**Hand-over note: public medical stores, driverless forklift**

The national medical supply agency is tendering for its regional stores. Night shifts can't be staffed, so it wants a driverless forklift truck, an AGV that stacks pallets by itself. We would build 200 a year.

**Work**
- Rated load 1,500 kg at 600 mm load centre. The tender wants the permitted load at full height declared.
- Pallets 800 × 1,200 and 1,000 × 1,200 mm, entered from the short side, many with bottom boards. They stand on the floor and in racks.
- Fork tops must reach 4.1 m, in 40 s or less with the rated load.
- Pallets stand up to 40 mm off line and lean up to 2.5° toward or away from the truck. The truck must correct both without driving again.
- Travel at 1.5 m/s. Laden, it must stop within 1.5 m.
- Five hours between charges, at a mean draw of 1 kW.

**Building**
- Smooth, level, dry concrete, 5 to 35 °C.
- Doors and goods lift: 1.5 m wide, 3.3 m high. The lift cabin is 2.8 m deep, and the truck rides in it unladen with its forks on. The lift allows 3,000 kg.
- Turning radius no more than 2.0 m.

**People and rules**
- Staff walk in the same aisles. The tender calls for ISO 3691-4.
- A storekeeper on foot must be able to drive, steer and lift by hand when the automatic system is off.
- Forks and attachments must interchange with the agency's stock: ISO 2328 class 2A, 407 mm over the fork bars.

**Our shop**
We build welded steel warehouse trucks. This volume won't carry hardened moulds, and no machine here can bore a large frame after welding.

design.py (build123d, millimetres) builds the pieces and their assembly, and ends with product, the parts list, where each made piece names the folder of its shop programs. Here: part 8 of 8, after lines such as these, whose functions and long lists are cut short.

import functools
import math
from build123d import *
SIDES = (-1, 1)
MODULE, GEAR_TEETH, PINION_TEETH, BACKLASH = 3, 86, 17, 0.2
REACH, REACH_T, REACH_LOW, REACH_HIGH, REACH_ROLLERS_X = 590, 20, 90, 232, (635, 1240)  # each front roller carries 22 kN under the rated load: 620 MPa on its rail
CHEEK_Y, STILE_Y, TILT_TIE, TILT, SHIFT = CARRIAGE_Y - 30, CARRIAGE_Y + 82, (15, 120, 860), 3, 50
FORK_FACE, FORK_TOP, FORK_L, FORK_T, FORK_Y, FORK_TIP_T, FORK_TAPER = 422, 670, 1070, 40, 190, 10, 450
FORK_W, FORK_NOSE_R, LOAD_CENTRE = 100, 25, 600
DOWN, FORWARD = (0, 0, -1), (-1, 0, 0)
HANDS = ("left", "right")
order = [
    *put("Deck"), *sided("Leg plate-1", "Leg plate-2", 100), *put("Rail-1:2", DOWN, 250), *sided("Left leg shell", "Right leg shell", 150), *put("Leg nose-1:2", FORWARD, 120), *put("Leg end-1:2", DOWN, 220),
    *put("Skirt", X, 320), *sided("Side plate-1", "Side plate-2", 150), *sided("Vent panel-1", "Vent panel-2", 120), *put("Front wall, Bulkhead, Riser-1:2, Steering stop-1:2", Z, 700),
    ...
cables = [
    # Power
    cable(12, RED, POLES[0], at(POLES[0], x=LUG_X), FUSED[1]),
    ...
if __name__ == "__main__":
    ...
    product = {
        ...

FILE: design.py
        "couples": [
            {"follows": "steering pinion", "drive": "steering", "ratio": -GEAR_TEETH / PINION_TEETH, "between": ["Steering pinion-1", "Steering gear-1"]},
            {"follows": "steering encoder", "drive": "steering", "ratio": -GEAR_TEETH / PINION_TEETH, "between": ["Steering encoder pinion-1", "Steering gear-1"]},
            {"follows": "steering rotor", "drive": "steering pinion", "ratio": 50, "between": ["Steering reducer sun-1", "Steering reducer output-1"], "unit": True},
            {"follows": "layshaft", "drive": "traction", "ratio": 6.25, "between": ["Gearbox layshaft-1", "Gearbox output-1"], "unit": True},
            {"follows": "traction rotor", "drive": "layshaft", "ratio": -4, "between": ["Gearbox input pinion-1", "Gearbox layshaft-1"], "unit": True},
            {"follows": "carriage", "drive": "lift", "ratio": 1, "cable": True},
        ],
        "rolls": {"along": list(FORWARD), "driven_by": "traction",
                  "wheels": [["traction", "Drive wheel tyre-1"], *[[f"{hand} load wheel", f"Load wheel tyre-{k}"] for k, hand in enumerate(HANDS, 1)], *[[f"{hand} castor wheel", f"Castor wheel-{k}"] for k, hand in enumerate(HANDS, 1)]]},
        # A cylinder's brake is its closed valve, and the lift's rating is that of both cylinders on one hose tee
        "drives": [
            {"joint": "traction", "by": ["Traction motor stator-1", "Traction motor rotor-1"], "rated": 140, "peak": 450, "speed": 660, "brake": True},
            {"joint": "steering", "by": ["Steering motor-1", "Steering motor rotor-1"], "rated": 250, "peak": 500, "speed": 70},
            {"joint": "reach", "by": ["Reach cylinder barrel-1", "Reach cylinder rod-1"], "rated": 18000, "peak": 20000, "speed": 80, "brake": True},
            {"joint": "lift", "by": ["Lift cylinder barrel-1", "Lift cylinder rod-1"], "rated": 43000, "peak": 48000, "speed": 73, "brake": True},
            {"joint": "tilt", "by": ["Tilt cylinder barrel-1", "Tilt cylinder rod-1"], "rated": 13000, "peak": 14000, "speed": 2, "brake": True},
            {"joint": "side shift", "by": ["Shift cylinder barrel-1", "Shift cylinder rod-1"], "rated": 22000, "peak": 28000, "speed": 40, "brake": True},
        ],
        "tools": [{"on": f"Fork-{k}", "at": [FORK_FACE - LOAD_CENTRE, s * FORK_Y, FORK_TOP], "payload_kg": 750} for k, s in enumerate(SIDES, 1)],
        "cables": cables,
        "order": order,
        "show": [
            {"move": {"traction": 200, "lift": -250}, "seconds": 1},
            {"move": {"reach": REACH, "side shift": SHIFT}, "seconds": 1},
            {"move": {"lift": 1200, "tilt": TILT}, "seconds": 1.6},
            {"move": {"reach": 0, "side shift": 0}, "seconds": 1},
            {"move": {"lift": 0, "tilt": 0, "traction": 0}, "seconds": 1.2},
            {"move": {"steering": 60, "tiller": 45}, "seconds": 0.8},
        ],
        "spec": {"grams": 2300000, "volts": 24, "watts": 1000, "run_hours": 5,
                 "loads": [{"on": f"Fork-{k}", "newtons": 7360, "way": list(DOWN), "at": [FORK_FACE - LOAD_CENTRE, s * FORK_Y, FORK_TOP]} for k, s in enumerate(SIDES, 1)]},
    }
